**Background**

Spraying contractors treat small, wet and steep plots that a tractor cannot enter. They need an electric crop spraying drone that one pilot flies 1 to 3 m above the crop and that travels in a van between fields.

**Goals**

- Carry 10 L of spray and put out at least 2 L/min.
- Cover a strip at least 3 m wide from 1 m above the crop, without dripping once spraying stops.
- Fly for 8 minutes with a full tank and land with 20% of the charge left.
- Stay under control and land safely, with a full tank, when any one rotor stops.
- Let the pilot change batteries in the field without tools.
- Keep the rotors locked until someone standing at the aircraft releases them.

**Constraints**

- Batteries: the contractors' own 44.4 V, 8 Ah packs, 195 x 77 x 66 mm, 1.95 kg each. Any number may be used.
- Electrical power in hover: about 3.5 kW, which their field generators can replace.
- Size ready to fly: at most 2.5 m wide and 650 mm high.
- In the van: a floor 1.6 m square, prepared by one person with hand tools.
- Mass with batteries and an empty tank: at most 20 kg, for two people to lift.
- Landing: 1.5 m/s on field ground with a full tank, with no lasting bend.
- Only its feet may touch ground that rises 1 in 10 to either side.
- Environment: crop chemicals, dust, rain, strong sun and daily rinsing.
- Volume: 120 a year.
- Cost: at most €4,500 for parts and assembly without batteries, and €25,000 for all tooling.

**Design reasoning**

## What ten litres does to the loads

The mass budget is 14.8 kg with two packs and an empty tank. The pieces as sized come to about 17.1 kg with wiring, so I design for 27.1 kg full.

- Hover: 27.1 x 9.81 / 8 = 33 N per rotor.
- Full throttle: about 59 N per rotor, 1.8 times the weight in all.
- Landing: ½ x 27.1 x 1.5² = 30 J.

## Losing a rotor decides the number of rotors

| Layout | With one rotor stopped | Verdict |
|---|---|---|
| Four rotors | Cannot balance | Out |
| Six | Balances only with the opposite rotor at zero thrust, so nothing is left to steer with | Out |
| Four arms with stacked pairs | Can balance, but the pairs share air: up to 1.4 times the induced power | Breaks the 3.5 kW |
| Eight on a ring | Busiest rotors carry 1.41 times hover thrust | Chosen |

The propellers are 508 mm. Ideal hover power is 272 W each. At 70% efficiency that is 388 W at the shaft, and at 86% through motor and controller it is 3.61 kW for all eight. Propellers of 457 mm would need 11% more. On a 715 mm radius the motors stand 547 mm apart, which leaves 39 mm between blade tips.

Each motor drives its propeller directly, on its own sealed bearings:

| Case | Needed | Motor gives |
|---|---|---|
| Hover, 4,710 rpm | 388 W / 493 rad/s = 0.79 N m | 1.12 N m rated |
| One rotor out | 0.79 x 1.41 = 1.11 N m | 1.12 N m rated |
| Full throttle, 6,300 rpm | 0.79 x (6,300 / 4,710)² = 1.41 N m | 1.5 N m peak |

A full tank's centre lies 34 mm behind the hub's. That shifts the whole aircraft's centre by about 10 x 34 / 27.1 = 13 mm and loads the rearmost rotors by up to 2 x 13 / 715 = 4% more. With one rotor out they then need about 1.15 N m, just over the rating but well under the peak.

Hovering takes 81 A. One pack would last 8 Ah x 0.8 / 81 A = 4.7 minutes, so there are two in parallel, for 9.5. The model gives each pack an 80 A fuse, a protection board for parallel use and a QS8-S plug; whether the contractors' own packs have these must still be asked.

## Fixed arms, because the van allows them

Folding arms would need eight hinges and locks. With the spray boom off and the blades turned parallel to the sides, the aircraft fits a 1.39 m square. The arms stay fixed, and the cost aim gains.

Each arm is a 30 x 1 mm carbon tube. Full thrust acts 518 mm outside its clamp: 31 N m, or 48 MPa. An aluminium tube of that size would add 58 g per arm.

A block, dowelled and bonded on the arm's root, sets the rotor upright and at its radius. A split clamp 65 mm further out takes 59 x 588 / 65 = 530 N. Both are screwed between two hub plates 38 mm apart.

The plates are 2 mm aluminium. Carbon would save about 0.3 kg on the lower one, but costs more and will not hold press-in nuts, of which the hub has twenty.

## Tank between the legs, batteries above

The liquid hangs directly under the hub and the packs lie on top, under a dome. The tank is a cross in plan, so the legs pass its waist and the lobes damp sloshing. Its front is lowered to make room for the pump. The filler stands behind the hub's rim, in reach from above.

Legs (18 x 1 mm) and skids (16 x 1.5 mm) are the landing spring. In 7075-T6 they should take about 42 J over 16 mm, which means 5.25 kN, or 20 g. In 6061-T6 the same tubes would yield at 0.3 of that energy, 13 J, which is too little.

The rubber skid ends are 50 mm across and hold the skid tees 14 mm off the ground. Ends of 32 mm would save 0.27 kg but leave 5 mm, and on paving the tees would touch from about 1.1 m/s. At 1.5 m/s they would sink about 5 x 1.5 / 1.1 = 7 mm. Some 1.7 mm of that is the skid bending, under 1.1 kN at 85 mm from its leg. Were the rest all rubber, 17 mm under the skid in place of 8 would give 5.3 x 17 / 8 = 11 mm, so the tees sink 13 mm at most.

## Reaching three metres from one metre up

Nozzles under the outer rotors would reach 0.66 m to each side. A boom reaches 1.10 m. A 110 degree fan throws 1.43 m sideways from 1 m up. I count half of that as useful, since the edge is thin. The boom then covers 3.6 m and the rotor-mounted nozzles 2.75 m.

The boom runs between two rotors on each side and rises 5 degrees. Its outer tips stand 145 mm up and 926 mm outside the skids, so they clear a rise of 1 in 7.

Each half is a 16 x 1 mm carbon tube, pinned at its root and held by a strut. At 20 g, an estimated 0.45 kg centred 0.55 m out gives 49 N m. The strut's line passes 161 mm from the pin, so it pulls with 300 N. A 28 mm wide band on the side rail takes the fore-and-aft moment.

Six 0.39 L/min tips give 2.34 L/min at 3 bar. That is 12 W of hydraulic power from a bought 60 W diaphragm pump. Each nozzle has its own anti-drip valve.

## Keeping spray out of the electrics

The hub is closed by sealed panels, grommets, a rubber disc in each arm and a foam ring under the dome. One 8 mm hole, sheltered by the tank, drains it and gives the barometer outside pressure. The motor pods drain through slots and rely on potted controllers and varnished windings.

Power and throttle leads run inside the arms; each arm's power has its own 30 A fuse. The suction hose is 10 mm, the others 8 mm. A lit button in the rear panel tells the flight controller to keep the rotors locked. As one fault in the controller could still start the blades beside whoever closes the dome, the button must also block the throttle lines on the power board itself before any aircraft is delivered. One failed part of that block may stop no more than one rotor in flight. Still to be worked out is the circuit: a gate on each throttle line, and a way for the button to open all eight without a part they share. The model doesn't have this block.

## Materials and processes at 120 a year

| Pieces | Material | Process | What it asks of the shape |
|---|---|---|---|
| Hub plates | 6061-T6 | Laser | Flat, with press-in nuts for threads |
| Battery tray, pump bracket | 5052-H32 | Laser, bent | Bend radius of one thickness |
| Hub panels, deck | Phenolic laminate | Cut sheet | Flat; the panels locate by tabs |
| Pods, clamps, arm roots, sockets | 6061-T6 | Milled | Few set-ups |
| Boom forks, strut eyes | 6061-T6 | Turned, then milled | Round outline |
| Arms, booms, struts | Carbon tube | Bought to length | Bonded or clamped ends |
| Legs, skids | 7075-T6 | Sawn tube | Cross holes only |
| Rail corners, skid tees, lead bushes | PA12 | Sintered powder | Skewed bores cost nothing and need no tool |
| Tank | HDPE | Rotomoulded | Even 2.5 mm wall, large radii |
| Lugs, bosses, neck | HDPE | Turned, spin-welded | Round flanges on flat seats |
| Dome | ASA | Vacuum-formed | 3 degree draft |
| Pod covers (960 a year) | ASA | Injection moulded | 2 degree draft, 1.5 mm wall |
| Skid ends | EPDM | Pressed | Strips off a plain core |

Blow moulding the tank would spend too much of the tooling budget on 120 pieces a year.

## Assembly and service

1. Fit the power board and radios to the lower plate.
2. Lower the finished arms into their saddles; add pump, panels and upper plate.
3. Hang the tank, then fit rails, legs and skids.
4. Fit booms, nozzles and hoses.
5. Fit tray, deck and controller; then propellers, packs and dome.

A motor or speed controller unplugs at its pod. For packs, four wing screws free the dome; then come straps and plugs, and the packs slide out forwards. For the van, each boom half leaves with its strut after two screws and a hose.

## Check against the brief

| Target | Verdict |
|---|---|
| 10 L | To be measured on the first moulded tank; about 10.6 L inside, by estimate |
| 2 L/min | To be tested with the pump; 2.34 calculated at 3 bar |
| 3 m strip | To be tested in the downwash; 3.6 m calculated |
| No dripping | To be tested |
| 8 minutes, 20% left | To be tested; 9.5 calculated |
| One rotor out | To be tested; with a full tank the rear motors run about 3% over their rating until it lands |
| Packs changed without tools | Met: four wing screws, four hook-and-loop straps and two plugs, all worked by hand |
| Locked rotors | Missed: the button only signals the controller, and one fault there can start the blades |
| About 3.5 kW | To be tested; 3.61 kW calculated with a full tank, 3% more, so the contractors must say whether their generators can replace that |
| 2.5 m wide, 650 mm high | Met: 2.27 m over the valve caps, 556 mm |
| 1.6 m square | Met: 1.39 m |
| 20 kg | Met by estimate: 17.1 kg |
| 1.5 m/s landing | To be tested; 42 J against 30 J if all four legs share it. What two can take, when one skid lands first, is still to be worked out |
| Ground rising 1 in 10 | Met standing: 1 in 7; to be tested in a full-tank drop on paving at 1.5 m/s, where the skid tees sink at most 13 of their 14 mm by calculation |
| Chemicals, dust, rain, strong sun, rinsing | To be tested, the open pods first, then the packs' heat under the closed dome; the tank needs a UV-stabilised HDPE, which the model doesn't specify yet |
| Cost and tooling | Not costed; fixed arms, sheet hub and sintered corners serve them. Both need pricing before release, against €4,500 and €25,000 |

Weak spots that remain:

- At 27.1 kg full it is above the 25 kg line at which many authorities ask for more. Whether the contractors may fly it is a question to them, not yet answered.
- On paving at 1.8 m/s the skid tees may sink 13 x 1.8 / 1.5 = 16 mm and touch. The packs may then see over 30 g, and the tray must be inspected.
- The aluminium hub costs mass.

design.py (build123d, millimetres) builds the pieces and their assembly, and ends with product, the parts list, where each made piece names the folder of its shop programs. Its other words: bodies: what moves as one, the first standing still; joins: how the copies of a body hold; joints: a tree, each at 0 in the pose drawn; order: each copy with the way it comes from, and how far; show: about six seconds of the product at work; yearly: how many are made in a year; spec: the ratings, loads, sizes and flows of such a product; drives: what moves each axis; tools: tool points with their payload; balances: it walks, flies, swims or balances; harnesses: wires and cables with their ends, holds and runs, cut to length. Part 1 of 3:

FILE: design.py
"""Eight-rotor crop sprayer with a 10 L tank and a six-nozzle boom. The nose points to -y."""
import functools
import math

from build123d import *


CUT = Mode.SUBTRACT
LEAD_IN = 0.5
CLEAR = {3: 3.4, 4: 4.5, 5: 5.5}  # clearance holes, ISO 273
PITCH = {3: 0.5, 4: 0.7, 5: 0.8}
CLINCH = {3: (4.2, 6.3, 1.5), 4: (5.4, 7.9, 2)}  # self-clinching nuts: hole, body, height
CLINCH_SHANK = 0.9
SUNK_HEAD = 6.72  # ISO 10642 M3
LOOM_GROMMET, CABLE_GROMMET, GROMMET_LIP = (14, 18, 21), (4.5, 7, 10), 2  # bore, hole, outside
DOWEL_D, DOWEL_LENGTH, RUBBER_T = 3, 6, 2
MOUNT_D, MOUNT_H, MOUNT_STUD, MOUNT_THREAD = 10, 10, 8, 5  # rubber mounts

# Hub
ARM_Z = 360
ARM_ANGLES = [22.5 + 45 * k for k in range(8)]
PLATE_T, PLATE_GAP = 2, 38
HUB_FLOOR, HUB_CEILING = ARM_Z - PLATE_GAP / 2, ARM_Z + PLATE_GAP / 2
HUB_BOTTOM, HUB_TOP = HUB_FLOOR - PLATE_T, HUB_CEILING + PLATE_T
HUB_R, HUB_CORNER = 200, 50
PANEL_R, PANEL_W, PANEL_T = 189, 105.5, 2
TAB_W, TAB_PITCH, TAB_PLAY = 12, 60, 0.4
CLAMP_R, CLAMP_W, CLAMP_T, CLAMP_GAP, CLAMP_SCREWS = 192, 46, 10, 1, 38
BLOCK_R, BLOCK_T, BLOCK_LIP, BLOCK_WINDOW, BLOCK_THREAD = 127, 14, 1, 26, 9  # the block at each arm's root
SEAL_HOLES = [(9.2, 0, -6), (2.4, 9.5, -3)]  # diameter, across, up: an arm's power and throttle pairs
SPACER_D, SPACER_BORE, LOW_SPACER, SPACER_PILOT = 8, 4.3, 6, (6, 1.5)
HUB_WINDOW, BAY_WINDOW, BAY_WINDOW_R, DRIVER_HOLE, LUG_HOLE = 172, 44, 144, 8, 5
ARM_WINDOW, ARM_WINDOW_R = (30, 22), 152
HUB_BREATHER = 8  # opens the barometer's room to the air and drains the hub
LOWER_GROMMETS = [(60, -84), (74, -74), (92, -62), (122, 92), (-122, 92)]  # pump power, pump speed, flow meter, radar, level switch
UPPER_GROMMETS = [(105, 0), (-105, 0)]

# Arms and pods; a pod's x runs outward from the motor's axis, its z up from the arm's
MOTOR_R = 715
ARM_D, TUBE_WALL = 30, 1
ARM_ROOT = BLOCK_R - BLOCK_T / 2 + BLOCK_LIP + RUBBER_T
POD_W, POD_BACK, POD_NOSE, POD_TOP, POD_LOW = 44, -34, 34, 21, -8
POD_WALL, POD_ROOF, POD_CORNER, POD_LAND = 2.5, 4, 5.5, 8
POD_CEILING = POD_TOP - POD_ROOF
SLEEVE_D, SLEEVE_END, EAR_W, EAR_TOP = 37, -62, 14, 24
SLEEVE_BORE = ARM_D + 0.1
SLIT_W, RELIEF_X, RELIEF_Z = 3, -40.5, 10.5
PINCH_X, PINCH_Z, SPOT_D, CROSS_SEAT = -52, 19.5, 6, 18
PASSAGE_D, PASSAGE_Z, SHAFT_HOLE = 20, 3.5, 16.5
ARM_LENGTH = MOTOR_R + POD_BACK - ARM_ROOT
PIN_HOLE, ARM_HOLE = 3.2, 3.05
COVER_H, COVER_WALL, COVER_ROUND, COVER_DRAFT, COVER_WELL = 11, 1.5, 8, 2, 7
COVER_BACK = POD_BACK + 0.3  # clears the sleeve
COVER_SCREWS = [(0, 17.5), (0, -17.5)]
VENT, VENTS_X = (18, 3), (-20, -13, 13, 20)  # they also drain the pod
ESC_SIZE, ESC_X, ESC_EAR = (40, 21, 9), -7, 2.5  # it lies between the motor's screws
ESC_SCREWS = [(-22, 14.5), (-22, -14.5)]
ESC_POWER, ESC_PHASES, ESC_THROTTLE, ESC_LOW = (-20, 0, 3), (-3, 0, 3), (2, 0, -7), -3  # the mouths of its sockets

# Motor; z from the pod's top
MOTOR_D, BASE_D, BASE_T, BASE_H, MOTOR_PCD = 64, 60, 5, 32, 40
STATOR_D, STATOR_BORE, STATOR_Z, STATOR_H = 56, 24, 10.5, 20
SLOTS, POLES, AIR_GAP, END_TURNS, COIL_R = 24, 28, 0.5, 2.5, 21
SHAFT_D, SHAFT_FOOT, SHAFT_TOP, COLLAR_D, RUNNING_PLAY = 8, -3, 48, 12, 0.05
BASE_SLOT, LEAD_SLOT, LEAD_CORNER, LEAD_R, BUSH_WALL = (15, 7), (12, 24), 3.5, 22, 1  # the bush passes an MR60 plug
RING_BORE, RING_Z = 61, 6
BELL_UNDER, BELL_RIM, BELL_CROWN, BELL_FLAT, BELL_TOP = 34, 36, 38, 57, 41
BELL_HUB, BELL_VENT, BELL_VENT_R, BELL_VENTS = 26, 12, 21, 6

# Propeller, 20 x 6.5 inch
PROP_R, PROP_PITCH, PROP_HUB, PROP_T, PROP_SCREWS, PROP_CAP_T = 254, 165, 28, 8, 18, 2
BLADE = [(10, 16, 6, 0), (22, 19, 5.5, 7), (40, 30, 4.5, 17), (70, 44, 4, None), (105, 46, 3.6, None), (145, 41, 3, None),
         (185, 33, 2.4, None), (220, 25, 1.8, None), (243, 17, 1.3, None), (PROP_R, 7, 0.8, None)]  # radius, chord, thickness, angle if not the pitch's
PROP_ANGLES = [30, 130, 40, 35, 55, 5, 20, 25]

# Landing gear
# skids and legs spring 16 mm and take 42 J before they yield: a full-tank landing at 1.8 m/s
SKID_X, SKID_Z, SKID_LENGTH, SKID_WALL = 172.67, 25, 440, 1.5
LEG_D, LEG_Y, LEG_SPLAY, LEG_LENGTH = 18, 116, 14.5, 305
TUBE_D, RAIL_Z = 16, 194  # skids, rails, cross bars and booms
RAIL_WALL = 1.5  # the side rails carry the booms
LEAN = math.tan(math.radians(LEG_SPLAY))
LEG_TOP_X, RAIL_X = (SKID_X - (z - SKID_Z) * LEAN for z in (HUB_BOTTOM, RAIL_Z))
LEG_TO_RAIL, LEG_TO_SKID = ((HUB_BOTTOM - z) / math.cos(math.radians(LEG_SPLAY)) for z in (RAIL_Z, SKID_Z))
SOCKET_FLANGE, SOCKET_T, SOCKET_D, SOCKET_FLATS, SOCKET_H, SOCKET_PIN, SOCKET_SCREWS = (50, 26), 8, 24, 22, 36, 24, 36
SLIP, PRINT_PLAY, RUBBER_GRIP = 0.1, 0.3, 0.4
FITTING_WALL, FITTING_BOSS, FITTING_SEAT = 3, 9, 12.5
CORNER_UP, CORNER_DOWN, CORNER_PIN, CORNER_REACH, CORNER_STOP = 13, 24, 18, 34, 13
TEE_LENGTH, TEE_H, TEE_PIN = 28, 30, 19
FOOT_D, FOOT_LENGTH, FOOT_DEPTH, FOOT_ROUND = 50, 50, 40, (13, 6)  # holds the skid tees 14 mm off the ground
CUSHION_D, CUSHION_X, CUSHION_LENGTH = 24, 14, 78

# Boom and struts; stations are measured along the boom from its pivot
PIVOT_X, PIVOT_Z, BOOM_RISE, BOOM_END = 135, 167, 5, 969
NOZZLE_FIRST, NOZZLE_PITCH, STRUT_STATION = 180, 389, 553
FORK_D, FORK_NECK, FORK_FLATS, FORK_TIP, FORK_CROTCH, FORK_SEAT, FORK_END, PIVOT_HOLE = 24, 20, 22, -8, 10, 16, 50, 5.1
BAND_D, BAND_T, BAND_BORE, PINCH_W = 21, 12, TUBE_D + SLIP, 12
JAW_W, JAW_GAP, JAW_PIN, JAW_END, JAW_BLEND = 14, 6.2, 15, 19.5, 3.5
ROOT_W, ROOT_SCREWS, ROOT_STEP, ROOT_BLEND = 28, 16, -12, 5.5
TONGUE_T, TONGUE_W = 6, 12
TONGUE_Y = -(PINCH_W + TONGUE_T) / 2  # lugs and struts lie beside the jaws, under the pinch screw's head
STRUT_D, STRUT_TOP_X, EYE_TIP, EYE_TONGUE, EYE_SHOULDER, EYE_END = 10, 156, -5, 10, 14, 34
EYE_PLUG = STRUT_D - 2 * (TUBE_WALL + SLIP)
HANGER_W, HANGER_T, HANGER_PIN, HANGER_SCREWS = 34, 4, 12, 26
STRUT_RUN = Vector(PIVOT_X - STRUT_TOP_X, 0, PIVOT_Z - HUB_BOTTOM + HANGER_PIN) + Vector(STRUT_STATION, 0, JAW_PIN).rotate(Axis.Y, -BOOM_RISE)

# Nozzle; z from the boom's axis
PORT_Z, PORT_REACH, PORT_DEPTH, PORT_WALL = -31, 23, 11, 2.5
VALVE_Z, VALVE_X, VALVE_FACE, VALVE_END, VALVE_THREAD, VALVE_CAP_D = -61, 12, 24, 40, 22, 32
STEM_D, STEM_END, TIP_THREAD, TIP_SEAT, TIP_CAP_D, TIP_END = 18, -85, 16, -94, 28, -106
TIP_FLANGE = TIP_SEAT - 2.2  # below the screen's rim and the gasket
VALVE_SIDES = {1: (-1, -1, 1), -1: (-1, 1, 1)}  # right and left boom, inner nozzle first: 1 is outboard
SUCTION_D, SUCTION_BORE, HOSE_D, HOSE_BORE, HOSE_SAG = 10, 7, 8, 5, 5

# Tank: 10 L, and 6% of air above it
TANK_FLOOR, TANK_TOP, TANK_WALL = 206, 314, 2.5
TANK_LOBES = [(338, -101, 101), (222, -228, 294)]  # width at the floor, front, rear
TANK_STEP = 260
TANK_RIB = [(175, TANK_TOP), (150, TANK_TOP - 6), (125, TANK_TOP)]  # stiffens the top
TANK_SIDE = [(-255, 214), (-130, TANK_FLOOR), (130, TANK_FLOOR), (320, 256), (320, TANK_TOP), *TANK_RIB, (-60, TANK_TOP), (-82, TANK_STEP), (-255, TANK_STEP)]  # y, z
TANK_CORNER, TANK_NOTCH, TANK_SWEEP, TANK_EDGE = 30, 12, 22, 16
SUMP_D, SUMP_FLAT, SUMP_Z, SUMP_BLEND = 214, 46, 146, 10
LUGS = [(105, -18), (-105, -18), (70, 64), (-70, 64)]
WELD_T, LUG_FLANGE, LUG_D, LUG_H = 3, 30, 16, HUB_BOTTOM - TANK_TOP  # lugs, bosses and neck are spin-welded on
INSERT_D, INSERT_LENGTH, INSERT_HOLE = 5.6, 9, 10
INSERT_HEAD, INSERT_HEAD_T, INSERT_SEAT = 7.1, 0.8, 7.5  # the head lies flush, and the screw draws it against the hub plate
BOSS_FLANGE, BOSS_D, BOSS_H, BOSS_THREAD, BOSS_PITCH = 36, 29, 14, 20, 1.5
BOSS_HOLE, NECK_HOLE, PILOT_PLAY = 26, 55, 0.2  # pilots centre bosses and neck for welding
GASKET_T, GASKET_GAP = 2, 1.6
OUTLET_Z = SUMP_Z - BOSS_H - GASKET_GAP
OUTLET_ROOT, OUTLET_RELIEF, OUTLET_SPIGOT, OUTLET_BORE = 17.8, 2.4, 13, 9
OUTLET_BODY, OUTLET_TAPER, OUTLET_LENGTH, OUTLET_TAIL = 17, 23, 38, 18
OUTLET_AF, OUTLET_COLLAR = 24, 3
FILTER_D, FILTER_SEAT, FILTER_H = 12, 6, 30
ELBOW_THREAD, ELBOW_SPIGOT, ELBOW_DROP, ELBOW_TURN = 10, 7, 15, -25
FILLER_Y, NECK_FLANGE, NECK_THREAD, NECK_PITCH, NECK_BORE, NECK_H, NECK_RELIEF, NECK_ROOT = 240, 76, 64, 2, 50, 26, 10, 61
STRAINER_RIM, STRAINER_LIP, STRAINER_DEPTH = 54, 1.5, 45
CAP_D, CAP_SKIRT, CAP_T = 72, 15, 4
VENT_THREAD, VENT_AF, VENT_H = 12, 17, 7  # the breather in the cap
LEVEL_STEM, LEVEL_HEAD, LEVEL_SOCKET = 18, 6, 16
LEVEL_PAD, LEVEL_PAD_H = 44, 3  # a flat for the level switch on the back of the sump
SUMP_SLOPE = math.degrees(math.atan2(TANK_FLOOR - SUMP_Z, (SUMP_D - SUMP_FLAT) / 2))
LEVEL_SEAT = Pos(0, (SUMP_D + SUMP_FLAT) / 4, (TANK_FLOOR + SUMP_Z) / 2) * Rot(180 + SUMP_SLOPE, 0, 0) * Pos(0, 0, LEVEL_PAD_H)

# Pump; the shelf hangs from the hub
SHELF_T, SHELF_Z, SHELF_W, SHELF_FRONT, SHELF_NECK = 3, 270, 80, -184, -112
WEB_W, WEB_Y, FLANGE_END = 50, -90, -66
SHELF_SCREWS = [(17, -74), (-17, -74)]
PUMP_Y, PUMP_LENGTH, PUMP_W, PUMP_H, PUMP_FOOT = -155, 123, 76, 52, 3
PUMP_Z = SHELF_Z + MOUNT_H
PUMP_FEET = [(x, y) for x in (32, -32) for y in (20, -20)]
PUMP_MOTOR_D, PUMP_AXIS, PUMP_PORT_Y, PUMP_PORT_Z = 46, 27, -40, 20
METER_LENGTH, METER_D, METER_SPIGOT, METER_THREAD, METER_PITCH = 36, 22, 9, 13.16, 1.337  # G1/4
CLIP_REACH, CLIP_W, CLIP_T, CLIP_LEAN = 14, 9, 1.2, 18  # the suction hose's clip
BLEED_THREAD, BLEED_SEAT, BLEED_MOUTH = 6, 8, 16
TEE_DROP = 27

# Dome, batteries and electronics
DOME_R, DOME_H, DOME_WALL, DOME_DRAFT, DOME_BLEND, DOME_RIM = 169, 173, 1.5, 3, 3, 187
DOME_SCREW_R, DOME_EAR, DOME_PAD, DOME_SEAL = 198, 22, 14, (358, 348, 3)  # the foam seal is squeezed by a third
WING_SPAN, WING_H, WING_NECK, WING_LENGTH = 22, 13, 3.8, 7.5
DOME_HOLE, PAD_BORE = 5.5, 3  # the wing screws float in the dome, which grows in the sun
DOME_Z = HUB_TOP + RUBBER_T
PACK_SIZE, PACK_X, PACK_ROUND = (77, 195, 66), 41.5, 6
TRAY_T, TRAY_W, TRAY_LENGTH, TRAY_LIP, PAD_T = 1.5, 176, 202, 11, 3
STRAP_W, STRAP_T, STRAP_Y = 20, 1.5, 64
POST_X, POST_Y, POST_AF, POST_H, POST_STUD, POST_EAR = 93, 38, 8, 80, 13, 16
POSTS = [(x, y) for x in (POST_X, -POST_X) for y in (POST_Y, -POST_Y)]
TRAY_BOLTS = [(0, 93), (0, -93)]  # they prop the middle of each lip
TRAY_Z = HUB_TOP + LOW_SPACER
PACK_Z = TRAY_Z + TRAY_T + PAD_T
DECK_Z, DECK_T, DECK_SIZE = TRAY_Z + TRAY_T + POST_H + MOUNT_H, 2, (176, 110)
CONTROLLER_SIZE = (72, 48, 18)
MAST_Y, MAST_H, PUCK_D, PUCK_H = 42, 36, 54, 14
BOARD_AF, BOARD_T, BOARD_SCREW_R = 166, 2, 72
BOARD_Z = HUB_FLOOR + LOW_SPACER
SIGNAL_SIDE = 15  # each arm's signal socket beside its XT60
TERMINALS, TERMINAL_SIZE, RING_T = [(x, 36) for x in (10, 30, -10, -30)], (13, 13, 11), 1.5  # plus and minus of each pack
TERMINAL_PITCH, TERMINAL_HOLE = 2.54, 1.6  # five by five pins
TERMINAL_TOP = BOARD_Z + BOARD_T + TERMINAL_SIZE[2]
PLUG_SIZE, PLUG_H, POLE_PITCH = (26, 13), 26, 13  # QS8 anti-spark pair
POLE_D, POLE_SLEEVE, POLE_LENGTH, POLE_SUNK = 8, 11, 10, 2
INLETS, INLET_FLANGE, INLET_SCREWS, INLET_DEPTH, INLET_LEADS = [(22, 140), (-22, 140)], 2.5, 35, 22, (9.5, 17.5)
SWITCH_THREAD, SWITCH_PITCH, SWITCH_DEPTH = 12, 0.75, 18
RADIO_SIZE, RADIO_OFFSET, AERIAL_AT, SMA_D = (22, 48, 12), (-3, 17), (177, -35), 6.35
RADAR_SIZE = (44, 36, 14)
RADAR_MOUTH = (-RADAR_SIZE[0] / 2 - 2, 0, -TEE_DROP + 2)


# ---------------------------------------------------------------- features that many pieces share

def ring_of(radius, count, start=0):
    return [(radius * math.cos(a), radius * math.sin(a)) for a in (math.radians(start + 360 * k / count) for k in range(count))]


def disc(d, z0, z1, at=((0, 0),), mode=Mode.ADD):
    with Locations(*[(x, y, (z0 + z1) / 2) for x, y in at]):
        Cylinder(d / 2, abs(z1 - z0), mode=mode)


def rod(d, start, end, mode=Mode.ADD):
    way = Vector(end) - Vector(start)
    with Locations(Plane(Vector(start) + way / 2, z_dir=way)):
        Cylinder(d / 2, way.length, mode=mode)


def slab(size, z0, at=(0, 0), corner=0, mode=Mode.ADD):
    with BuildSketch(Plane((*at, z0))) as plan:
        RectangleRounded(*size[:2], corner) if corner else Rectangle(*size[:2])
    extrude(plan.sketch, size[2], mode=mode)


def hexagon(across, z0, z1, mode=Mode.ADD):
    with BuildSketch(Plane.XY.offset(z0)) as plan:
        RegularPolygon(across / 2, 6, major_radius=False)
    extrude(plan.sketch, z1 - z0, mode=mode)


def turned(*profile, mode=Mode.ADD):
    """Revolves a profile of (diameter, z) about z; it is closed along the axis."""
    with BuildSketch(Plane.XZ) as section:
        Polygon((0, profile[0][1]), *[(d / 2, z) for d, z in profile], (0, profile[-1][1]), align=None)
    revolve(section.sketch, Axis.Z, mode=mode)


def bore(d, mouth, floor, lead=LEAD_IN):
    """A bore along z with a lead-in at its mouth."""
    turned((d + 2 * lead, mouth), (d, mouth + math.copysign(lead, floor - mouth)), (d, floor), mode=CUT)


def tapped(d, mouth, depth, way, at=((0, 0),)):
    """A blind thread along z, drilled five pitches deeper than it is tapped."""
    disc(d, mouth, mouth + way * depth, at, CUT)
    disc(d - PITCH[d], mouth, mouth + way * (depth + 5 * PITCH[d]), at, CUT)


def countersink(z, at):
    """For M3 heads, from below."""
    with Locations(*[(x, y, z) for x, y in at]):
        Cone(SUNK_HEAD / 2, CLEAR[3] / 2, (SUNK_HEAD - CLEAR[3]) / 2, align=(Align.CENTER, Align.CENTER, Align.MIN), mode=CUT)


def cross_hole(d, z, along="y", reach=30):
    way = Vector(reach, 0, 0) if along == "x" else Vector(0, reach, 0)
    rod(d, Vector(0, 0, z) - way, Vector(0, 0, z) + way, CUT)


def tube(d, inside, length):
    with BuildPart() as piece:
        with BuildSketch():
            Circle(d / 2)
            Circle(inside / 2, mode=CUT)
        extrude(amount=length)
    return piece.part


def near(sketch, *points):
    return [sketch.vertices().sort_by_distance(p)[0] for p in points]


# ---------------------------------------------------------------- hub

CLAMP_BOLTS, BLOCK_BOLTS = ([tuple(Vector(r, side * CLAMP_SCREWS / 2).rotate(Axis.Z, a))[:2] for a in ARM_ANGLES for side in (1, -1)] for r in (CLAMP_R, BLOCK_R))
LEG_CORNERS = [(1, -1), (1, 1), (-1, 1), (-1, -1)]
LEG_BOLTS = [(sx * LEG_TOP_X, sy * LEG_Y + side * SOCKET_SCREWS / 2) for sx, sy in LEG_CORNERS for side in (1, -1)]
HANGER_BOLTS = [(sx * STRUT_TOP_X, sx * TONGUE_Y + side * HANGER_SCREWS / 2) for sx in (1, -1) for side in (1, -1)]
BOARD_BOLTS, DOME_BOLTS, MOTOR_BOLTS = ring_of(BOARD_SCREW_R, 4), ring_of(DOME_SCREW_R, 4, 45), ring_of(MOTOR_PCD / 2, 4, 45)
PROP_BOLTS = ring_of(PROP_SCREWS / 2, 2)
INLET_BOLTS = [(x + side * INLET_SCREWS / 2, y) for x, y in INLETS for side in (1, -1)]


def dome_plan():
    """The dome's rim, with an ear for each wing screw outside the hub's walls."""
    with BuildSketch() as plan:
        Circle(DOME_RIM)
        for angle in (45, -45):
            SlotCenterToCenter(2 * DOME_SCREW_R, DOME_EAR, rotation=angle)
        fillet(plan.vertices().filter_by(lambda v: Vector(v).length < DOME_RIM + 1 and abs(v.Y) > 1), 8)
    return plan.sketch


def hub_plate(eared=False):
    with BuildPart() as plate:
        with BuildSketch() as plan:
            Polygon(*[Vector(HUB_R, side * HUB_CORNER / 2).rotate(Axis.Z, a) for a in ARM_ANGLES for side in (-1, 1)], align=None)
            fillet(plan.vertices(), 6)
            if eared:
                add(dome_plan())
            with PolarLocations(PANEL_R, 8), GridLocations(0, TAB_PITCH, 1, 2):
                Rectangle(PANEL_T + TAB_PLAY, TAB_W + TAB_PLAY, mode=CUT)
        extrude(amount=PLATE_T)
        disc(CLEAR[3], 0, PLATE_T, CLAMP_BOLTS + BLOCK_BOLTS, CUT)
        disc(CLEAR[4], 0, PLATE_T, LEG_BOLTS, CUT)
    return plate.part


def make_lower_plate():
    """It faces the spray, so every hole is shut by what sits in it, but for the breather, which the tank shelters."""
    with BuildPart() as plate:
        add(hub_plate())
        disc(HUB_BREATHER, 0, PLATE_T, mode=CUT)
        disc(PIN_HOLE, 0, PLATE_T, ring_of(CLAMP_R, 8, ARM_ANGLES[0]), CUT)
        disc(SPACER_PILOT[0] + PILOT_PLAY, 0, PLATE_T, LEG_BOLTS, CUT)
        disc(CLINCH[3][0], 0, PLATE_T, BOARD_BOLTS + SHELF_SCREWS, CUT)
        disc(CLEAR[3], 0, PLATE_T, HANGER_BOLTS, CUT)
        disc(LUG_HOLE, 0, PLATE_T, LUGS, CUT)
        disc(CABLE_GROMMET[1], 0, PLATE_T, LOWER_GROMMETS, CUT)
        with PolarLocations(0, 2):
            disc(SMA_D + 0.25, 0, PLATE_T, [AERIAL_AT], CUT)
    return plate.part


def make_upper_plate():
    with BuildPart() as plate:
        add(hub_plate(eared=True))
        with BuildSketch(), Locations(*[Rot(0, 0, a) * Pos(ARM_WINDOW_R, 0) for a in ARM_ANGLES[:1] + ARM_ANGLES[3:]]):  # it stays whole round the battery sockets
            RectangleRounded(*ARM_WINDOW, 8)
        extrude(amount=PLATE_T, mode=CUT)
        disc(HUB_WINDOW, 0, PLATE_T, mode=CUT)
        disc(BAY_WINDOW, 0, PLATE_T, ring_of(BAY_WINDOW_R, 4, 180)[:3], CUT)
        disc(CLINCH[3][0], 0, PLATE_T, INLET_BOLTS, CUT)
        disc(CLINCH[4][0], 0, PLATE_T, POSTS + TRAY_BOLTS + DOME_BOLTS, CUT)
        disc(LOOM_GROMMET[1], 0, PLATE_T, UPPER_GROMMETS, CUT)
        disc(DRIVER_HOLE, 0, PLATE_T, LUGS, CUT)
        for at in INLETS:
            slab((PLUG_SIZE[0] + 0.4, PLUG_SIZE[1] + 0.4, PLATE_T), 0, at, 4, CUT)
    return plate.part


def make_hub_panel():
    with BuildPart() as panel:
        with BuildSketch():
            Rectangle(PANEL_W, PLATE_GAP - TAB_PLAY)  # it must not prop the plates off the arm clamps
            with GridLocations(TAB_PITCH, 0, 2, 1):
                Rectangle(TAB_W, PLATE_GAP + 2 * PLATE_T)
        extrude(amount=PANEL_T)
    return panel.part


def make_switch_panel():
    with BuildPart() as panel:
        add(make_hub_panel())
        disc(SWITCH_THREAD + PILOT_PLAY, 0, PANEL_T, mode=CUT)
    return panel.part


def make_arm_clamp():
    """Half of a split clamp; the arm runs along z."""
    with BuildPart() as clamp:
        with BuildSketch():
            with Locations((0, CLAMP_GAP / 2)):
                Rectangle(CLAMP_W, (PLATE_GAP - CLAMP_GAP) / 2, align=(Align.CENTER, Align.MIN))
            Circle(ARM_D / 2, mode=CUT)
        extrude(amount=CLAMP_T)
        fillet(clamp.edges().filter_by(Axis.Z).filter_by(lambda e: abs(e.center().X) > 1), 1)
        for x in (CLAMP_SCREWS / 2, -CLAMP_SCREWS / 2):
            rod(CLEAR[3], (x, 0, CLAMP_T / 2), (x, PLATE_GAP, CLAMP_T / 2), CUT)
        rod(DOWEL_D, (0, 0, CLAMP_T / 2), (0, PLATE_GAP, CLAMP_T / 2), CUT)
    return clamp.part


def block_outline():
    with BuildSketch() as plan:
        RectangleRounded(CLAMP_W, PLATE_GAP, 1)
    return plan.sketch


def make_arm_root():
    """Pinned and bonded on the arm and screwed to both plates, it sets the rotor upright and at its radius; the arm runs along z."""
    with BuildPart() as block:
        extrude(block_outline(), BLOCK_T / 2, both=True)
        bore(SLEEVE_BORE, BLOCK_T / 2, BLOCK_LIP - BLOCK_T / 2)
        disc(BLOCK_WINDOW, -BLOCK_T, 0, mode=CUT)
        rod(DOWEL_D, (0, 0, 0), (0, PLATE_GAP, 0), CUT)
        with Locations(Plane.XZ):
            for side in (1, -1):
                tapped(3, side * PLATE_GAP / 2, BLOCK_THREAD, -side, ring_of(CLAMP_SCREWS / 2, 2))
    return block.part


def make_arm_seal():
    """Shuts the arm's bore off from the hub."""
    with BuildPart() as seal:
        disc(SLEEVE_BORE + RUBBER_GRIP, 0, RUBBER_T)
        for d, across, up in SEAL_HOLES:
            disc(d, 0, RUBBER_T, [(across, up)], CUT)
    return seal.part


def spacer(length):
    with BuildPart() as piece:
        disc(SPACER_D, 0, length)
        chamfer(piece.edges().filter_by(GeomType.CIRCLE), 0.3)
        disc(SPACER_BORE, 0, length, mode=CUT)
    return piece.part


SPACER_PROFILE = [(SPACER_PILOT[0] - 0.6, -SPACER_PILOT[1]), (SPACER_PILOT[0], 0.3 - SPACER_PILOT[1]), (SPACER_PILOT[0], 0), (SPACER_D, 0), (SPACER_D, PLATE_GAP - 0.3), (SPACER_D - 0.6, PLATE_GAP)]


def make_hub_spacer():
    with BuildPart() as piece:
        turned(*SPACER_PROFILE)
        disc(SPACER_BORE, -PLATE_T, PLATE_GAP, mode=CUT)
    return piece.part


def make_tray_spacer():
    return spacer(LOW_SPACER)


def make_board_spacer():
    return spacer(LOW_SPACER)


# ---------------------------------------------------------------- arm and pod

def make_arm():
    """One hole takes the root's dowel, the other the pod's cross screw."""
    with BuildPart() as arm:
        add(tube(ARM_D, ARM_D - 2 * TUBE_WALL, ARM_LENGTH))
        for radius, x, y in ((BLOCK_R, -ARM_D, 0), (MOTOR_R + PINCH_X, 0, ARM_D)):
            rod(ARM_HOLE, (0, 0, radius - ARM_ROOT), (x, y, radius - ARM_ROOT), CUT)
    return arm.part


def pod_plan(back=POD_BACK, inset=0):
    with BuildSketch() as plan:
        centre, radius = POD_NOSE - POD_W / 2, POD_W / 2 - inset
        with Locations((centre, 0)):
            Circle(radius)
            Rectangle(centre - back - inset, 2 * radius, align=(Align.MAX, Align.CENTER))
    return plan.sketch


def pod_pocket():
    with BuildSketch() as plan:
        add(pod_plan(inset=POD_WALL))
        for x, y in COVER_SCREWS:
            with Locations((x, y + math.copysign(POD_LAND / 2, y))):
                SlotCenterToCenter(POD_LAND, POD_LAND, rotation=90, mode=CUT)
        offset(amount=-POD_CORNER)
        offset(amount=POD_CORNER)
    return plan.sketch


def sleeve_section():
    """A ring round the arm, drawn up to the pinch ear by two tangents."""
    ear = Vector(EAR_W / 2, EAR_TOP)
    touch = (ear.normalized() * SLEEVE_D / 2).rotate(Axis.Z, -math.degrees(math.acos(SLEEVE_D / 2 / ear.length)))
    with BuildSketch(Plane.YZ.offset(SLEEVE_END)) as section:
        with BuildLine():
            Polyline(touch, ear, (-ear.X, ear.Y), (-touch.X, touch.Y))
            ThreePointArc((-touch.X, touch.Y), (0, -SLEEVE_D / 2), touch)
        make_face()
        fillet(section.vertices().group_by(Axis.Y)[-1], 2)
    return section.sketch


def make_motor_pod():
    with BuildPart() as pod:
        extrude(Plane.XY.offset(POD_LOW) * pod_plan(), POD_TOP - POD_LOW)
        extrude(sleeve_section(), POD_BACK - SLEEVE_END, dir=(1, 0, 0))
        extrude(Plane.XY.offset(POD_LOW) * pod_pocket(), POD_CEILING - POD_LOW, dir=(0, 0, 1), mode=CUT)
        with BuildPart(mode=Mode.PRIVATE) as seat:
            turned((SLEEVE_BORE + 2 * LEAD_IN, SLEEVE_END), (SLEEVE_BORE, SLEEVE_END + LEAD_IN), (SLEEVE_BORE, POD_BACK))
        add(Plane.YZ * seat.part, mode=CUT)
        rod(PASSAGE_D, (POD_BACK, 0, PASSAGE_Z), (POD_BACK + POD_WALL, 0, PASSAGE_Z), CUT)
        # the slit and its relief let the pinch screw draw the sleeve shut
        slab((RELIEF_X - SLEEVE_END, SLIT_W, EAR_TOP), RELIEF_Z, ((RELIEF_X + SLEEVE_END) / 2, 0), mode=CUT)
        slab((SLIT_W, POD_W, EAR_TOP), RELIEF_Z, (RELIEF_X, 0), mode=CUT)
        for d, y in ((3, -POD_W), (CLEAR[3], 0), (SPOT_D, EAR_W / 2)):
            rod(d, (PINCH_X, y, PINCH_Z), (PINCH_X, POD_W, PINCH_Z), CUT)
        for d, y in ((3, 0), (SPOT_D, CROSS_SEAT)):
            rod(d, (PINCH_X, y, 0), (PINCH_X, POD_W, 0), CUT)
        # the roof: room for the shaft's end, the phase leads' slot, motor and controller screws
        disc(SHAFT_HOLE, POD_CEILING, POD_TOP, mode=CUT)
        with BuildSketch(Plane((LEAD_R, 0, POD_CEILING))):
            RectangleRounded(*LEAD_SLOT, LEAD_CORNER)
        extrude(amount=POD_ROOF, mode=CUT)
        disc(CLEAR[3], POD_CEILING, POD_TOP, MOTOR_BOLTS, CUT)
        countersink(POD_CEILING, MOTOR_BOLTS)
        disc(3, POD_CEILING, POD_TOP, ESC_SCREWS, CUT)
        tapped(3, POD_LOW, 8, 1, COVER_SCREWS)
    return pod.part


def cover_form(inset=0):
    """The cover's outside, or with an inset the room within it; the rim is at z = 0."""
    with BuildPart() as form:
        extrude(pod_plan(COVER_BACK, inset), inset - COVER_H)
        draft(form.faces().filter_by(lambda f: abs(f.normal_at().Z) < 0.5), Plane((0, 0, 0), z_dir=(0, 0, -1)), COVER_DRAFT)
        fillet(form.edges().group_by(Axis.Z)[0].sort_by(Axis.X)[1:], COVER_ROUND - inset)
        for x, y in COVER_SCREWS:
            with BuildSketch(Plane((x, y + math.copysign(COVER_WELL, y), inset - COVER_WALL), x_dir=(0, 1, 0), z_dir=(0, 0, -1))):
                SlotCenterToCenter(2 * COVER_WELL, COVER_WELL + 2 * inset)
            extrude(amount=COVER_H, taper=-COVER_DRAFT, mode=CUT)
    return form.part


def cover_openings():
    with BuildPart() as openings:
        disc(CLEAR[3], -COVER_WALL, 0, COVER_SCREWS)
        with BuildSketch(Plane.XY.offset(-COVER_H)), Locations(*[(x, 0) for x in VENTS_X]):
            SlotOverall(*VENT, rotation=90)
        extrude(amount=COVER_WALL)
    return openings.part


def make_pod_cover():
    with BuildPart() as cover:
        add(cover_form())
        add(cover_form(COVER_WALL), mode=CUT)
        add(cover_openings(), mode=CUT)
    return cover.part


def make_speed_controller():
    with BuildPart() as esc:
        slab(ESC_SIZE, POD_CEILING - ESC_SIZE[2], (ESC_X, 0), 2)
        with BuildSketch(Plane((ESC_SCREWS[0][0], 0, POD_CEILING))):
            SlotCenterToCenter(2 * ESC_SCREWS[0][1], 7, rotation=90)
        extrude(amount=-ESC_EAR)
        disc(CLEAR[3], 0, POD_CEILING, ESC_SCREWS, CUT)
        slab((ESC_PHASES[0] - ESC_POWER[0], ESC_SIZE[1], POD_CEILING - ESC_LOW), ESC_LOW, ((ESC_PHASES[0] + ESC_POWER[0]) / 2, 0))
        slab((10, 8, 1.5), ESC_LOW, ESC_THROTTLE[:2])
        slab((5, 8, 8), ESC_LOW - 8, (ESC_THROTTLE[0] + 2.5, 0))  # M5 socket
        for (x, _, z), width, depth, pins in ((ESC_POWER, 15.8, 8, (3.6, -3.6)), (ESC_PHASES, 19.3, -8, (5.8, 0, -5.8))):  # XT60 and MR60 sockets
            with Locations((x, 0, z)):
                Box(2 * abs(depth), width, 8.5, mode=CUT)
            for y in pins:
                rod(3.5, (x, y, z), (x + depth, y, z))
    return esc.part


# ---------------------------------------------------------------- motor and propeller

def make_lead_bush():
    """Lines the phase leads' slot through the pod's roof; z = 0 under the roof."""
    with BuildPart() as bush:
        for grown, top, mode in ((0, POD_ROOF - PRINT_PLAY, Mode.ADD), (BUSH_WALL, 0, Mode.ADD), (-BUSH_WALL, POD_ROOF, CUT)):  # sleeve, flange, bore
            with BuildSketch(Plane.XY.offset(-BUSH_WALL)):
                RectangleRounded(*(size - PRINT_PLAY + 2 * grown for size in LEAD_SLOT), LEAD_CORNER + grown)
            extrude(amount=top + BUSH_WALL, mode=mode)
    return bush.part


@functools.cache
def stator_core():
    with BuildPart() as core:
        with BuildSketch():
            Circle(STATOR_BORE / 2 + 4)
            with PolarLocations(STATOR_D / 2, SLOTS):
                Rectangle(13, 2.4, align=(Align.MAX, Align.CENTER))  # tooth
                Rectangle(1.5, 5.6, align=(Align.MAX, Align.CENTER))  # pole shoe
            Circle(STATOR_D / 2 - 0.05, mode=Mode.INTERSECT)
            Circle(STATOR_BORE / 2, mode=CUT)
        extrude(amount=STATOR_H)
    return core.part


def make_motor_base():
    with BuildPart() as base:
        disc(BASE_D, 0, BASE_T)
        chamfer(base.edges().filter_by(GeomType.CIRCLE), 1)
        disc(STATOR_BORE, 0, BASE_H)
        with Locations((0, 0, STATOR_Z)):
            add(stator_core())
        disc(SHAFT_D + RUNNING_PLAY, 0, BASE_H, mode=CUT)
        disc(3, 0, BASE_T, MOTOR_BOLTS, CUT)
        with BuildSketch(), PolarLocations(LEAD_R, 4):
            SlotOverall(*BASE_SLOT, rotation=90)
        extrude(amount=BASE_T, mode=CUT)
    return base.part


def make_stator_winding():
    with BuildPart() as winding:
        with BuildSketch(Plane.XY.offset(-END_TURNS)), PolarLocations(COIL_R, SLOTS):
            Polygon((-4, -2), (5, -3), (5, 3), (-4, 2), align=None)  # one coil on each tooth
        extrude(amount=STATOR_H + 2 * END_TURNS)
        add(stator_core(), mode=CUT)
        with Locations((0, 0, -END_TURNS - 1)):
            add(tube(2 * LEAD_R + 5, 2 * LEAD_R - 5, 1))  # the phases' connecting ring
    return winding.part


def make_motor_bell():
    """The motor's balanced rotor: bell, steel ring, magnets and shaft."""
    with BuildPart() as bell:
        turned((MOTOR_D, RING_Z), (MOTOR_D, BELL_RIM), (BELL_FLAT, BELL_CROWN), (BELL_HUB, BELL_CROWN), (BELL_HUB, BELL_TOP - LEAD_IN), (BELL_HUB - 2 * LEAD_IN, BELL_TOP))
        disc(RING_BORE, RING_Z, BELL_UNDER, mode=CUT)
        turned((COLLAR_D, SHAFT_FOOT), (COLLAR_D, -RUNNING_PLAY), (SHAFT_D, -RUNNING_PLAY), (SHAFT_D, BASE_H + RUNNING_PLAY), (COLLAR_D, BASE_H + RUNNING_PLAY),
               (COLLAR_D, BELL_CROWN), (SHAFT_D, BELL_CROWN), (SHAFT_D, SHAFT_TOP - LEAD_IN), (SHAFT_D - 2 * LEAD_IN, SHAFT_TOP))
        with BuildSketch(Plane.XY.offset(STATOR_Z)), PolarLocations(STATOR_D / 2 + AIR_GAP, POLES):
            Rectangle(2.5, 5, align=(Align.MIN, Align.CENTER))
        extrude(amount=STATOR_H)
        disc(BELL_VENT, BELL_UNDER, BELL_CROWN, ring_of(BELL_VENT_R, BELL_VENTS), CUT)
        disc(3, BELL_UNDER, BELL_TOP, PROP_BOLTS, CUT)
    return bell.part


@functools.cache
def make_ccw_propeller():
    foil = [(-0.5, 0.06), (-0.2, 0.42), (0.15, 0.6), (0.4, 0.38), (0.5, 0), (0.4, -0.28), (0.15, -0.4), (-0.2, -0.26), (-0.5, -0.06)]  # chord, thickness
    with BuildPart() as blade:
        for radius, chord, thick, angle in BLADE:
            angle = math.degrees(math.atan(PROP_PITCH / (2 * math.pi * radius))) if angle is None else angle
            with BuildSketch(Plane((radius, 0, PROP_T / 2), (0, 1, 0), (1, 0, 0))):
                with BuildLine():
                    skin = Spline(*[Vector(c * chord, t * thick).rotate(Axis.Z, angle) for c, t in foil])
                    Line(skin @ 1, skin @ 0)
                make_face()
        loft()
    with BuildPart() as propeller:
        disc(PROP_HUB, 0, PROP_T)
        with PolarLocations(0, 2):
            add(blade.part)
        disc(SHAFT_D + SLIP, 0, PROP_T, mode=CUT)
        disc(CLEAR[3], 0, PROP_T, PROP_BOLTS, CUT)
    return propeller.part


def make_cw_propeller():
    with BuildPart() as propeller:
        mirror(make_ccw_propeller(), Plane.XZ)
    return propeller.part


def make_propeller_cap():
    with BuildPart() as cap:
        disc(PROP_HUB, 0, PROP_CAP_T)
        disc(CLEAR[3], 0, PROP_CAP_T, PROP_BOLTS, CUT)
    return cap.part


# ---------------------------------------------------------------- landing gear

SOCKET_FACE = Plane.XY.rotated((0, LEG_SPLAY, 0))


def socket_boss():
    with BuildSketch() as plan:
        Circle(SOCKET_D / 2)
        Rectangle(2 * SOCKET_D, SOCKET_FLATS, mode=Mode.INTERSECT)
    return plan.sketch


def make_leg_socket():
    """z runs up the leg, from where its axis meets the hub."""
    with BuildPart() as socket:
        with BuildSketch():
            SlotOverall(*SOCKET_FLANGE, rotation=90)
        extrude(amount=SOCKET_T, both=True)
        split(bisect_by=SOCKET_FACE, keep=Keep.BOTTOM)
        extrude(Plane.XY.offset(-SOCKET_H) * socket_boss(), SOCKET_H - SOCKET_T)
        bore(LEG_D + SLIP, -SOCKET_H, -SOCKET_T)
        cross_hole(PIN_HOLE, -SOCKET_PIN)
        with Locations(SOCKET_FACE):
            disc(4, -2 * SOCKET_T, 0, ring_of(SOCKET_SCREWS / 2, 2, 90), CUT)
    return socket.part


LEG_HOLES = [(-SOCKET_PIN, "y"), (-LEG_TO_RAIL - CORNER_PIN, "y"), (TEE_PIN - LEG_TO_SKID, "x")]


def make_leg():
    with BuildPart() as leg:
        with Locations((0, 0, -SOCKET_T - LEG_LENGTH)):
            add(tube(LEG_D, LEG_D - 2 * TUBE_WALL, LEG_LENGTH))
        for z, along in LEG_HOLES:
            cross_hole(PIN_HOLE, z, along)
    return leg.part


@functools.cache
def make_rail_corner():
    """Front right and rear left: the cross bar leaves along -x, the side rail along +y."""
    with BuildPart() as corner:
        ways, up_leg = (Vector(-1, 0, 0), Vector(0, 1, 0)), Rot(0, -LEG_SPLAY, 0)
        with Locations(up_leg):
            disc(LEG_D + 2 * FITTING_WALL, -CORNER_DOWN, CORNER_UP)
            rod(FITTING_BOSS, (0, -FITTING_SEAT, -CORNER_PIN), (0, FITTING_SEAT, -CORNER_PIN))
        for way in ways:
            rod(TUBE_D + 2 * FITTING_WALL, (0, 0, 0), way * CORNER_REACH)
        for way in ways:
            rod(TUBE_D + PRINT_PLAY, way * CORNER_STOP, way * CORNER_REACH, CUT)
        with Locations(up_leg):
            disc(LEG_D + PRINT_PLAY, -CORNER_DOWN, 2 * CORNER_UP, mode=CUT)
            cross_hole(CLEAR[3], -CORNER_PIN)
        rims = corner.edges().filter_by(GeomType.CIRCLE).filter_by(lambda e: TUBE_D / 2 < e.radius < LEG_D / 2 + 1 and e.arc_center.length > CORNER_PIN)
        chamfer(rims, LEAD_IN)
    return corner.part


def make_mirrored_rail_corner():
    with BuildPart() as corner:
        mirror(make_rail_corner(), Plane.XZ)
    return corner.part


def make_side_rail():
    return tube(TUBE_D, TUBE_D - 2 * RAIL_WALL, 2 * (LEG_Y - CORNER_STOP))


def make_cross_bar():
    return tube(TUBE_D, TUBE_D - 2 * TUBE_WALL, 2 * (RAIL_X - CORNER_STOP))


def make_tank_cushion():
    return tube(CUSHION_D, TUBE_D - RUBBER_GRIP, CUSHION_LENGTH)


SKID_HOLES = [SKID_LENGTH / 2 - LEG_Y, SKID_LENGTH / 2 + LEG_Y]


def make_skid():
    with BuildPart() as skid:
        add(tube(TUBE_D, TUBE_D - 2 * SKID_WALL, SKID_LENGTH))
        for z in SKID_HOLES:
            cross_hole(PIN_HOLE, z, "x")
    return skid.part


def make_skid_tee():
    """One screw passes through the leg, one through the skid."""
    with BuildPart() as tee:
        rod(TUBE_D + 2 * FITTING_WALL, (0, -TEE_LENGTH / 2, 0), (0, TEE_LENGTH / 2, 0))
        turned((LEG_D, 0), (LEG_D + 2 * FITTING_WALL, 12), (LEG_D + 2 * FITTING_WALL, TEE_H - 2), (LEG_D + FITTING_WALL + 1, TEE_H))
        for z in (0, TEE_PIN):
            rod(FITTING_BOSS, (-FITTING_SEAT, 0, z), (FITTING_SEAT, 0, z))
        cross_hole(TUBE_D + PRINT_PLAY, 0)
        chamfer(tee.edges().filter_by(GeomType.CIRCLE).filter_by(lambda e: abs(e.radius - TUBE_D / 2) < PRINT_PLAY), LEAD_IN)
        bore(LEG_D + PRINT_PLAY, TEE_H, LEG_TO_SKID - SOCKET_T - LEG_LENGTH)
        for z in (0, TEE_PIN):
            cross_hole(CLEAR[3], z, "x")
    return tee.part


def make_skid_end():
    """z = 0 at the skid's end."""
    with BuildPart() as foot:
        disc(FOOT_D, -FOOT_DEPTH, FOOT_LENGTH - FOOT_DEPTH)
        fillet(foot.edges().sort_by(Axis.Z)[-1], FOOT_ROUND[0])
        fillet(foot.edges().sort_by(Axis.Z)[0], FOOT_ROUND[1])
        bore(TUBE_D - RUBBER_GRIP, -FOOT_DEPTH, 0, 1)
    return foot.part


# ---------------------------------------------------------------- boom

ROOT_PIVOT = (PIVOT_X - RAIL_X, PIVOT_Z - RAIL_Z)
ROOT_PINCHES = (ROOT_SCREWS / 2, -ROOT_SCREWS / 2)


def band_outline(lug=None):
    """A band round a 16 mm tube, its jaws along -x, with or without a lug."""
    blend = ROOT_BLEND if lug else JAW_BLEND
    with BuildSketch() as plan:
        Circle(BAND_D / 2)
        RectangleRounded(JAW_END, PINCH_W, 1, align=(Align.MAX, Align.CENTER))
        if lug:
            SlotCenterPoint(Vector(lug) / 2, lug, JAW_W)
        offset(amount=blend)
        offset(amount=-blend)
    return plan.sketch


def band(width, screws=(0,), lug=None):
    """It slides freely on its tube until the screws draw the slit in."""
    with BuildPart() as piece:
        extrude(band_outline(lug), width / 2, both=True)
        for mouth in (width / 2, -width / 2):
            bore(BAND_BORE, mouth, 0)
        slab((JAW_END, SLIT_W, width), -width / 2, (-JAW_END / 2, 0), mode=CUT)
        for z in screws:
            rod(3, (-JAW_PIN, 0, z), (-JAW_PIN, PINCH_W / 2, z), CUT)
            rod(CLEAR[3], (-JAW_PIN, 0, z), (-JAW_PIN, -PINCH_W / 2, z), CUT)
    return piece.part


def make_tube_clamp():
    """One screw holds a lug against the jaws and draws the band tight."""
    return band(BAND_T)


def make_boom_root():
    """Its long band takes the boom's fore-and-aft moment into the side rail."""
    with BuildPart() as root:
        add(band(ROOT_W, ROOT_PINCHES, ROOT_PIVOT))
        for z in (BAND_T / 2, -ROOT_W / 2):
            slab((2 * ROOT_W, ROOT_W, (ROOT_W - BAND_T) / 2), z, (0, ROOT_STEP - ROOT_W / 2), mode=CUT)
        disc(PIVOT_HOLE, -BAND_T, BAND_T, [ROOT_PIVOT], CUT)
    return root.part


FORK_PROFILE = [(FORK_D - 4, FORK_TIP), (FORK_D, FORK_TIP + 2), (FORK_D, FORK_SEAT), (FORK_NECK, FORK_SEAT + 4), (FORK_NECK, FORK_END - LEAD_IN), (FORK_NECK - 2 * LEAD_IN, FORK_END)]


def make_boom_fork():
    """z runs out along the boom from the pivot."""
    with BuildPart() as fork:
        turned(*FORK_PROFILE)
        bore(TUBE_D + SLIP, FORK_END, FORK_SEAT)
        slab((2 * FORK_D, BAND_T + SLIP, FORK_CROTCH - FORK_TIP), FORK_TIP, mode=CUT)
        for side in (1, -1):
            slab((FORK_D, 4, FORK_CROTCH - FORK_TIP), FORK_TIP, (0, side * (FORK_FLATS / 2 + 2)), mode=CUT)
        cross_hole(PIVOT_HOLE, 0)
    return fork.part


def make_boom():
    return tube(TUBE_D, TUBE_D - 2 * TUBE_WALL, BOOM_END - FORK_SEAT)


def make_boom_plug():
    """z = 0 at the boom's end."""
    with BuildPart() as plug:
        inside = TUBE_D - 2 * TUBE_WALL
        turned((inside - 1, -10), (inside + RUBBER_GRIP, -8), (inside + RUBBER_GRIP, 0), (TUBE_D, 0), (TUBE_D, 1), (TUBE_D - 3, 2))
        disc(inside - 4, -10, 0, mode=CUT)
    return plug.part


def make_strut():
    return tube(STRUT_D, STRUT_D - 2 * TUBE_WALL, STRUT_RUN.length - 2 * EYE_SHOULDER)


EYE_PROFILE = [(STRUT_D - 4, EYE_TIP), (STRUT_D, EYE_TIP + 2), (STRUT_D, EYE_SHOULDER), (EYE_PLUG, EYE_SHOULDER), (EYE_PLUG, EYE_END - LEAD_IN), (EYE_PLUG - 2 * LEAD_IN, EYE_END)]


def make_strut_eye():
    with BuildPart() as eye:
        turned(*EYE_PROFILE)
        for side in (1, -1):
            slab((2 * STRUT_D, TONGUE_T, EYE_TONGUE - EYE_TIP), EYE_TIP, (0, side * TONGUE_T), mode=CUT)
        cross_hole(PIN_HOLE, 0)
    return eye.part

def hanger_outline():
    with BuildSketch() as plan:
        RectangleRounded(HANGER_T, HANGER_W, 1, align=(Align.MAX, Align.CENTER))
        RectangleRounded(HANGER_PIN + JAW_END - JAW_PIN, JAW_W, 1.5, align=(Align.MAX, Align.CENTER))
        fillet(near(plan, (-HANGER_T, JAW_W / 2), (-HANGER_T, -JAW_W / 2)), JAW_BLEND)
    return plan.sketch


def make_strut_bracket():
    """Its flange lies on x = 0, its jaws point along -x."""
    with BuildPart() as bracket:
        with BuildSketch():
            add(hanger_outline())
            with Locations((1 - HANGER_T, 0)):
                SlotOverall(2 * HANGER_PIN, JAW_GAP, align=(Align.MAX, Align.CENTER), mode=CUT)
        extrude(amount=BAND_T / 2, both=True)
        rod(3, (-HANGER_PIN, 0, 0), (-HANGER_PIN, JAW_W, 0), CUT)
        rod(CLEAR[3], (-HANGER_PIN, 0, 0), (-HANGER_PIN, -JAW_W, 0), CUT)
        for y in (HANGER_SCREWS / 2, -HANGER_SCREWS / 2):
            rod(3, (0, y, 0), (-HANGER_T, y, 0), CUT)
    return bracket.part


# ---------------------------------------------------------------- tank

def creases(part):
    """The edges at which two faces meet at an angle."""
    faces = {}
    for face in part.faces():
        for edge in face.edges():
            faces.setdefault(edge, []).append(face)
    return [e for e, pair in faces.items() if pair[0].normal_at(e @ 0.5).dot(pair[-1].normal_at(e @ 0.5)) < 0.99]


def level_pad(inset):
    """A low cone whose flank falls at 30 degrees; z = 0 on its flat."""
    with BuildPart() as pad:
        flat, depth = LEVEL_PAD - 2 * inset * math.tan(math.radians(15)), 14
        turned((flat + 2 * depth / math.tan(math.radians(30)), -inset - depth), (flat, -inset))
        fillet(pad.edges().filter_by(GeomType.CIRCLE).sort_by(Axis.Z)[-1], SUMP_BLEND - inset)
    return pad.part


@functools.cache
def tank_form(inset=0):
    """A cross in plan, so that the legs pass its waist and the lobes damp sloshing; the floor drains into a cone."""
    with BuildPart() as form:
        for width, front, rear in TANK_LOBES:
            with BuildSketch(Plane.XZ.offset(inset - rear)), Locations((0, TANK_FLOOR - 10)):
                Trapezoid(width + 20 * LEAN - 2 * inset * math.hypot(1, LEAN), TANK_TOP - TANK_FLOOR + 20, 90 - LEG_SPLAY, align=(Align.CENTER, Align.MIN))
            extrude(amount=rear - front - 2 * inset)
        fillet([e for e in creases(form.part) if abs((e % 0).Z) > 0.9 and not form.part.is_inside(e @ 0.5 + Vector(math.copysign(1, (e @ 0.5).X), -math.copysign(1, (e @ 0.5).Y)))], TANK_CORNER - inset)
        fillet([e for e in creases(form.part) if abs((e % 0).Z) > 0.9], TANK_NOTCH + inset)
        with BuildSketch(Plane.YZ):
            with BuildLine():
                FilletPolyline(*TANK_SIDE, radius=TANK_SWEEP, close=True)
            make_face()
            if inset:
                offset(amount=-inset)
        extrude(amount=TANK_LOBES[0][0], both=True, mode=Mode.INTERSECT)
        fillet(creases(form.part), TANK_EDGE - inset)
        drawn_in = 2 * inset * math.tan(math.radians(SUMP_SLOPE / 2))
        turned((SUMP_FLAT - drawn_in, SUMP_Z + inset), (SUMP_D - drawn_in, TANK_FLOOR + inset))
        for rim, radius in ((0, SUMP_BLEND - inset), (-1, SUMP_BLEND + inset)):
            fillet(ShapeList(creases(form.part)).sort_by(Axis.Z)[rim], radius)
        add(LEVEL_SEAT * level_pad(inset))
    return form.part


def make_tank():
    with BuildPart() as tank:
        add(tank_form())
        add(tank_form(TANK_WALL), mode=CUT)
        disc(BOSS_HOLE, SUMP_Z, SUMP_Z + 2 * TANK_WALL, mode=CUT)
        with Locations(LEVEL_SEAT):
            disc(BOSS_HOLE, -2 * TANK_WALL, 1, mode=CUT)
        disc(NECK_HOLE, TANK_TOP - 2 * TANK_WALL, TANK_TOP, [(0, FILLER_Y)], CUT)
    return tank.part


LUG_PROFILE = [(LUG_FLANGE, 0), (LUG_FLANGE, WELD_T), (LUG_D, 2 * WELD_T), (LUG_D, LUG_H - LEAD_IN), (LUG_D - 2 * LEAD_IN, LUG_H)]


def make_tank_lug():
    with BuildPart() as lug:
        turned(*LUG_PROFILE)
        disc(INSERT_D, LUG_H - INSERT_HOLE, LUG_H, mode=CUT)
        disc(INSERT_SEAT, LUG_H - INSERT_HEAD_T, LUG_H, mode=CUT)
    return lug.part


def pilot(hole):
    d = hole - PILOT_PLAY
    return [(d - 2 * LEAD_IN, -TANK_WALL), (d, LEAD_IN - TANK_WALL), (d, 0)]


BOSS_PROFILE = [(BOSS_FLANGE, 0), (BOSS_FLANGE, WELD_T), (BOSS_D, 2 * WELD_T), (BOSS_D, BOSS_H - LEAD_IN), (BOSS_D - 2 * LEAD_IN, BOSS_H)]


def make_tank_boss():
    with BuildPart() as boss:
        turned(*pilot(BOSS_HOLE), *BOSS_PROFILE)
        disc(BOSS_THREAD, -TANK_WALL, BOSS_H, mode=CUT)  # M20 x 1.5
    return boss.part


def make_boss_gasket():
    return tube(BOSS_D - 1, BOSS_THREAD, GASKET_T)


OUTLET_PROFILE = [(OUTLET_TAIL - 2, -OUTLET_LENGTH), (OUTLET_TAIL, 1 - OUTLET_LENGTH), (OUTLET_TAIL, -OUTLET_TAPER), (BOSS_D, -OUTLET_BODY), (BOSS_D, 0),
                  (OUTLET_ROOT, 0), (OUTLET_ROOT, OUTLET_RELIEF), (BOSS_THREAD, OUTLET_RELIEF), (BOSS_THREAD, OUTLET_SPIGOT - 1), (BOSS_THREAD - 2, OUTLET_SPIGOT)]


def make_outlet():
    """z = 0 at the gasket's face."""
    with BuildPart() as outlet:
        turned(*OUTLET_PROFILE)
        with BuildSketch(Plane.XY.offset(-OUTLET_COLLAR)):
            Circle(BOSS_D)
            RegularPolygon(OUTLET_AF / 2, 6, major_radius=False, mode=CUT)
        extrude(amount=-OUTLET_LENGTH, mode=CUT)
        disc(OUTLET_BORE, -OUTLET_LENGTH, OUTLET_SPIGOT, mode=CUT)
        disc(ELBOW_THREAD, -OUTLET_LENGTH, ELBOW_SPIGOT + 3 - OUTLET_LENGTH, mode=CUT)  # M10 x 1
        disc(FILTER_D, OUTLET_SPIGOT - FILTER_SEAT - 2, OUTLET_SPIGOT, mode=CUT)  # M12 x 1
        disc(FILTER_D - 1, OUTLET_SPIGOT - 2 * FILTER_SEAT, OUTLET_SPIGOT, mode=CUT)
    return outlet.part


NECK_PROFILE = [(NECK_FLANGE, 0), (NECK_FLANGE, WELD_T), (NECK_ROOT, WELD_T), (NECK_ROOT, NECK_RELIEF), (NECK_THREAD, NECK_RELIEF), (NECK_THREAD, NECK_H - 1.5), (NECK_ROOT, NECK_H)]


def make_filler_neck():
    with BuildPart() as neck:
        turned(*pilot(NECK_HOLE), *NECK_PROFILE)
        disc(NECK_BORE, -TANK_WALL, NECK_H, mode=CUT)
        disc(STRAINER_RIM, NECK_H - STRAINER_LIP, NECK_H, mode=CUT)
    return neck.part


def make_cap_gasket():
    return tube(NECK_THREAD - 1, NECK_BORE, GASKET_T)


def make_filler_cap():
    with BuildPart() as cap:
        disc(CAP_D, -CAP_SKIRT, CAP_T)
        fillet(cap.edges().sort_by(Axis.Z)[-1], 3)
        disc(8, -CAP_SKIRT, CAP_T, ring_of(CAP_D / 2 + 2.8, 16), CUT)  # grip flutes
        disc(NECK_THREAD, -CAP_SKIRT, 0, mode=CUT)
        disc(VENT_THREAD, 0, CAP_T, mode=CUT)
    return cap.part


def make_vent():
    """z = 0 on the cap."""
    with BuildPart() as vent:
        hexagon(VENT_AF, 0, VENT_H)
        disc(VENT_THREAD, -CAP_T - 2, 0)
        disc(7, -CAP_T - 2, VENT_H - 1.5, mode=CUT)
        cross_hole(2.5, VENT_H / 2)
    return vent.part


def sieve(d, length, wall, rim=None):
    with BuildPart() as piece:
        disc(d, 0, length)
        if rim:
            disc(rim[0], 0, rim[1])
        disc(d - 2 * wall, 0, length - wall, mode=CUT)
        with Locations((0, 0, 0.6 * length)), PolarLocations(d / 2, 8):
            Box(4 * wall, d / 8, length / 2, mode=CUT)
    return piece.part


def make_outlet_filter():
    with BuildPart() as strainer:
        add(sieve(FILTER_D, FILTER_H, 1.5))
        with Locations((0, 0, FILTER_SEAT)):
            add(tube(FILTER_D + 3, FILTER_D - 1, 2))
    return strainer.part
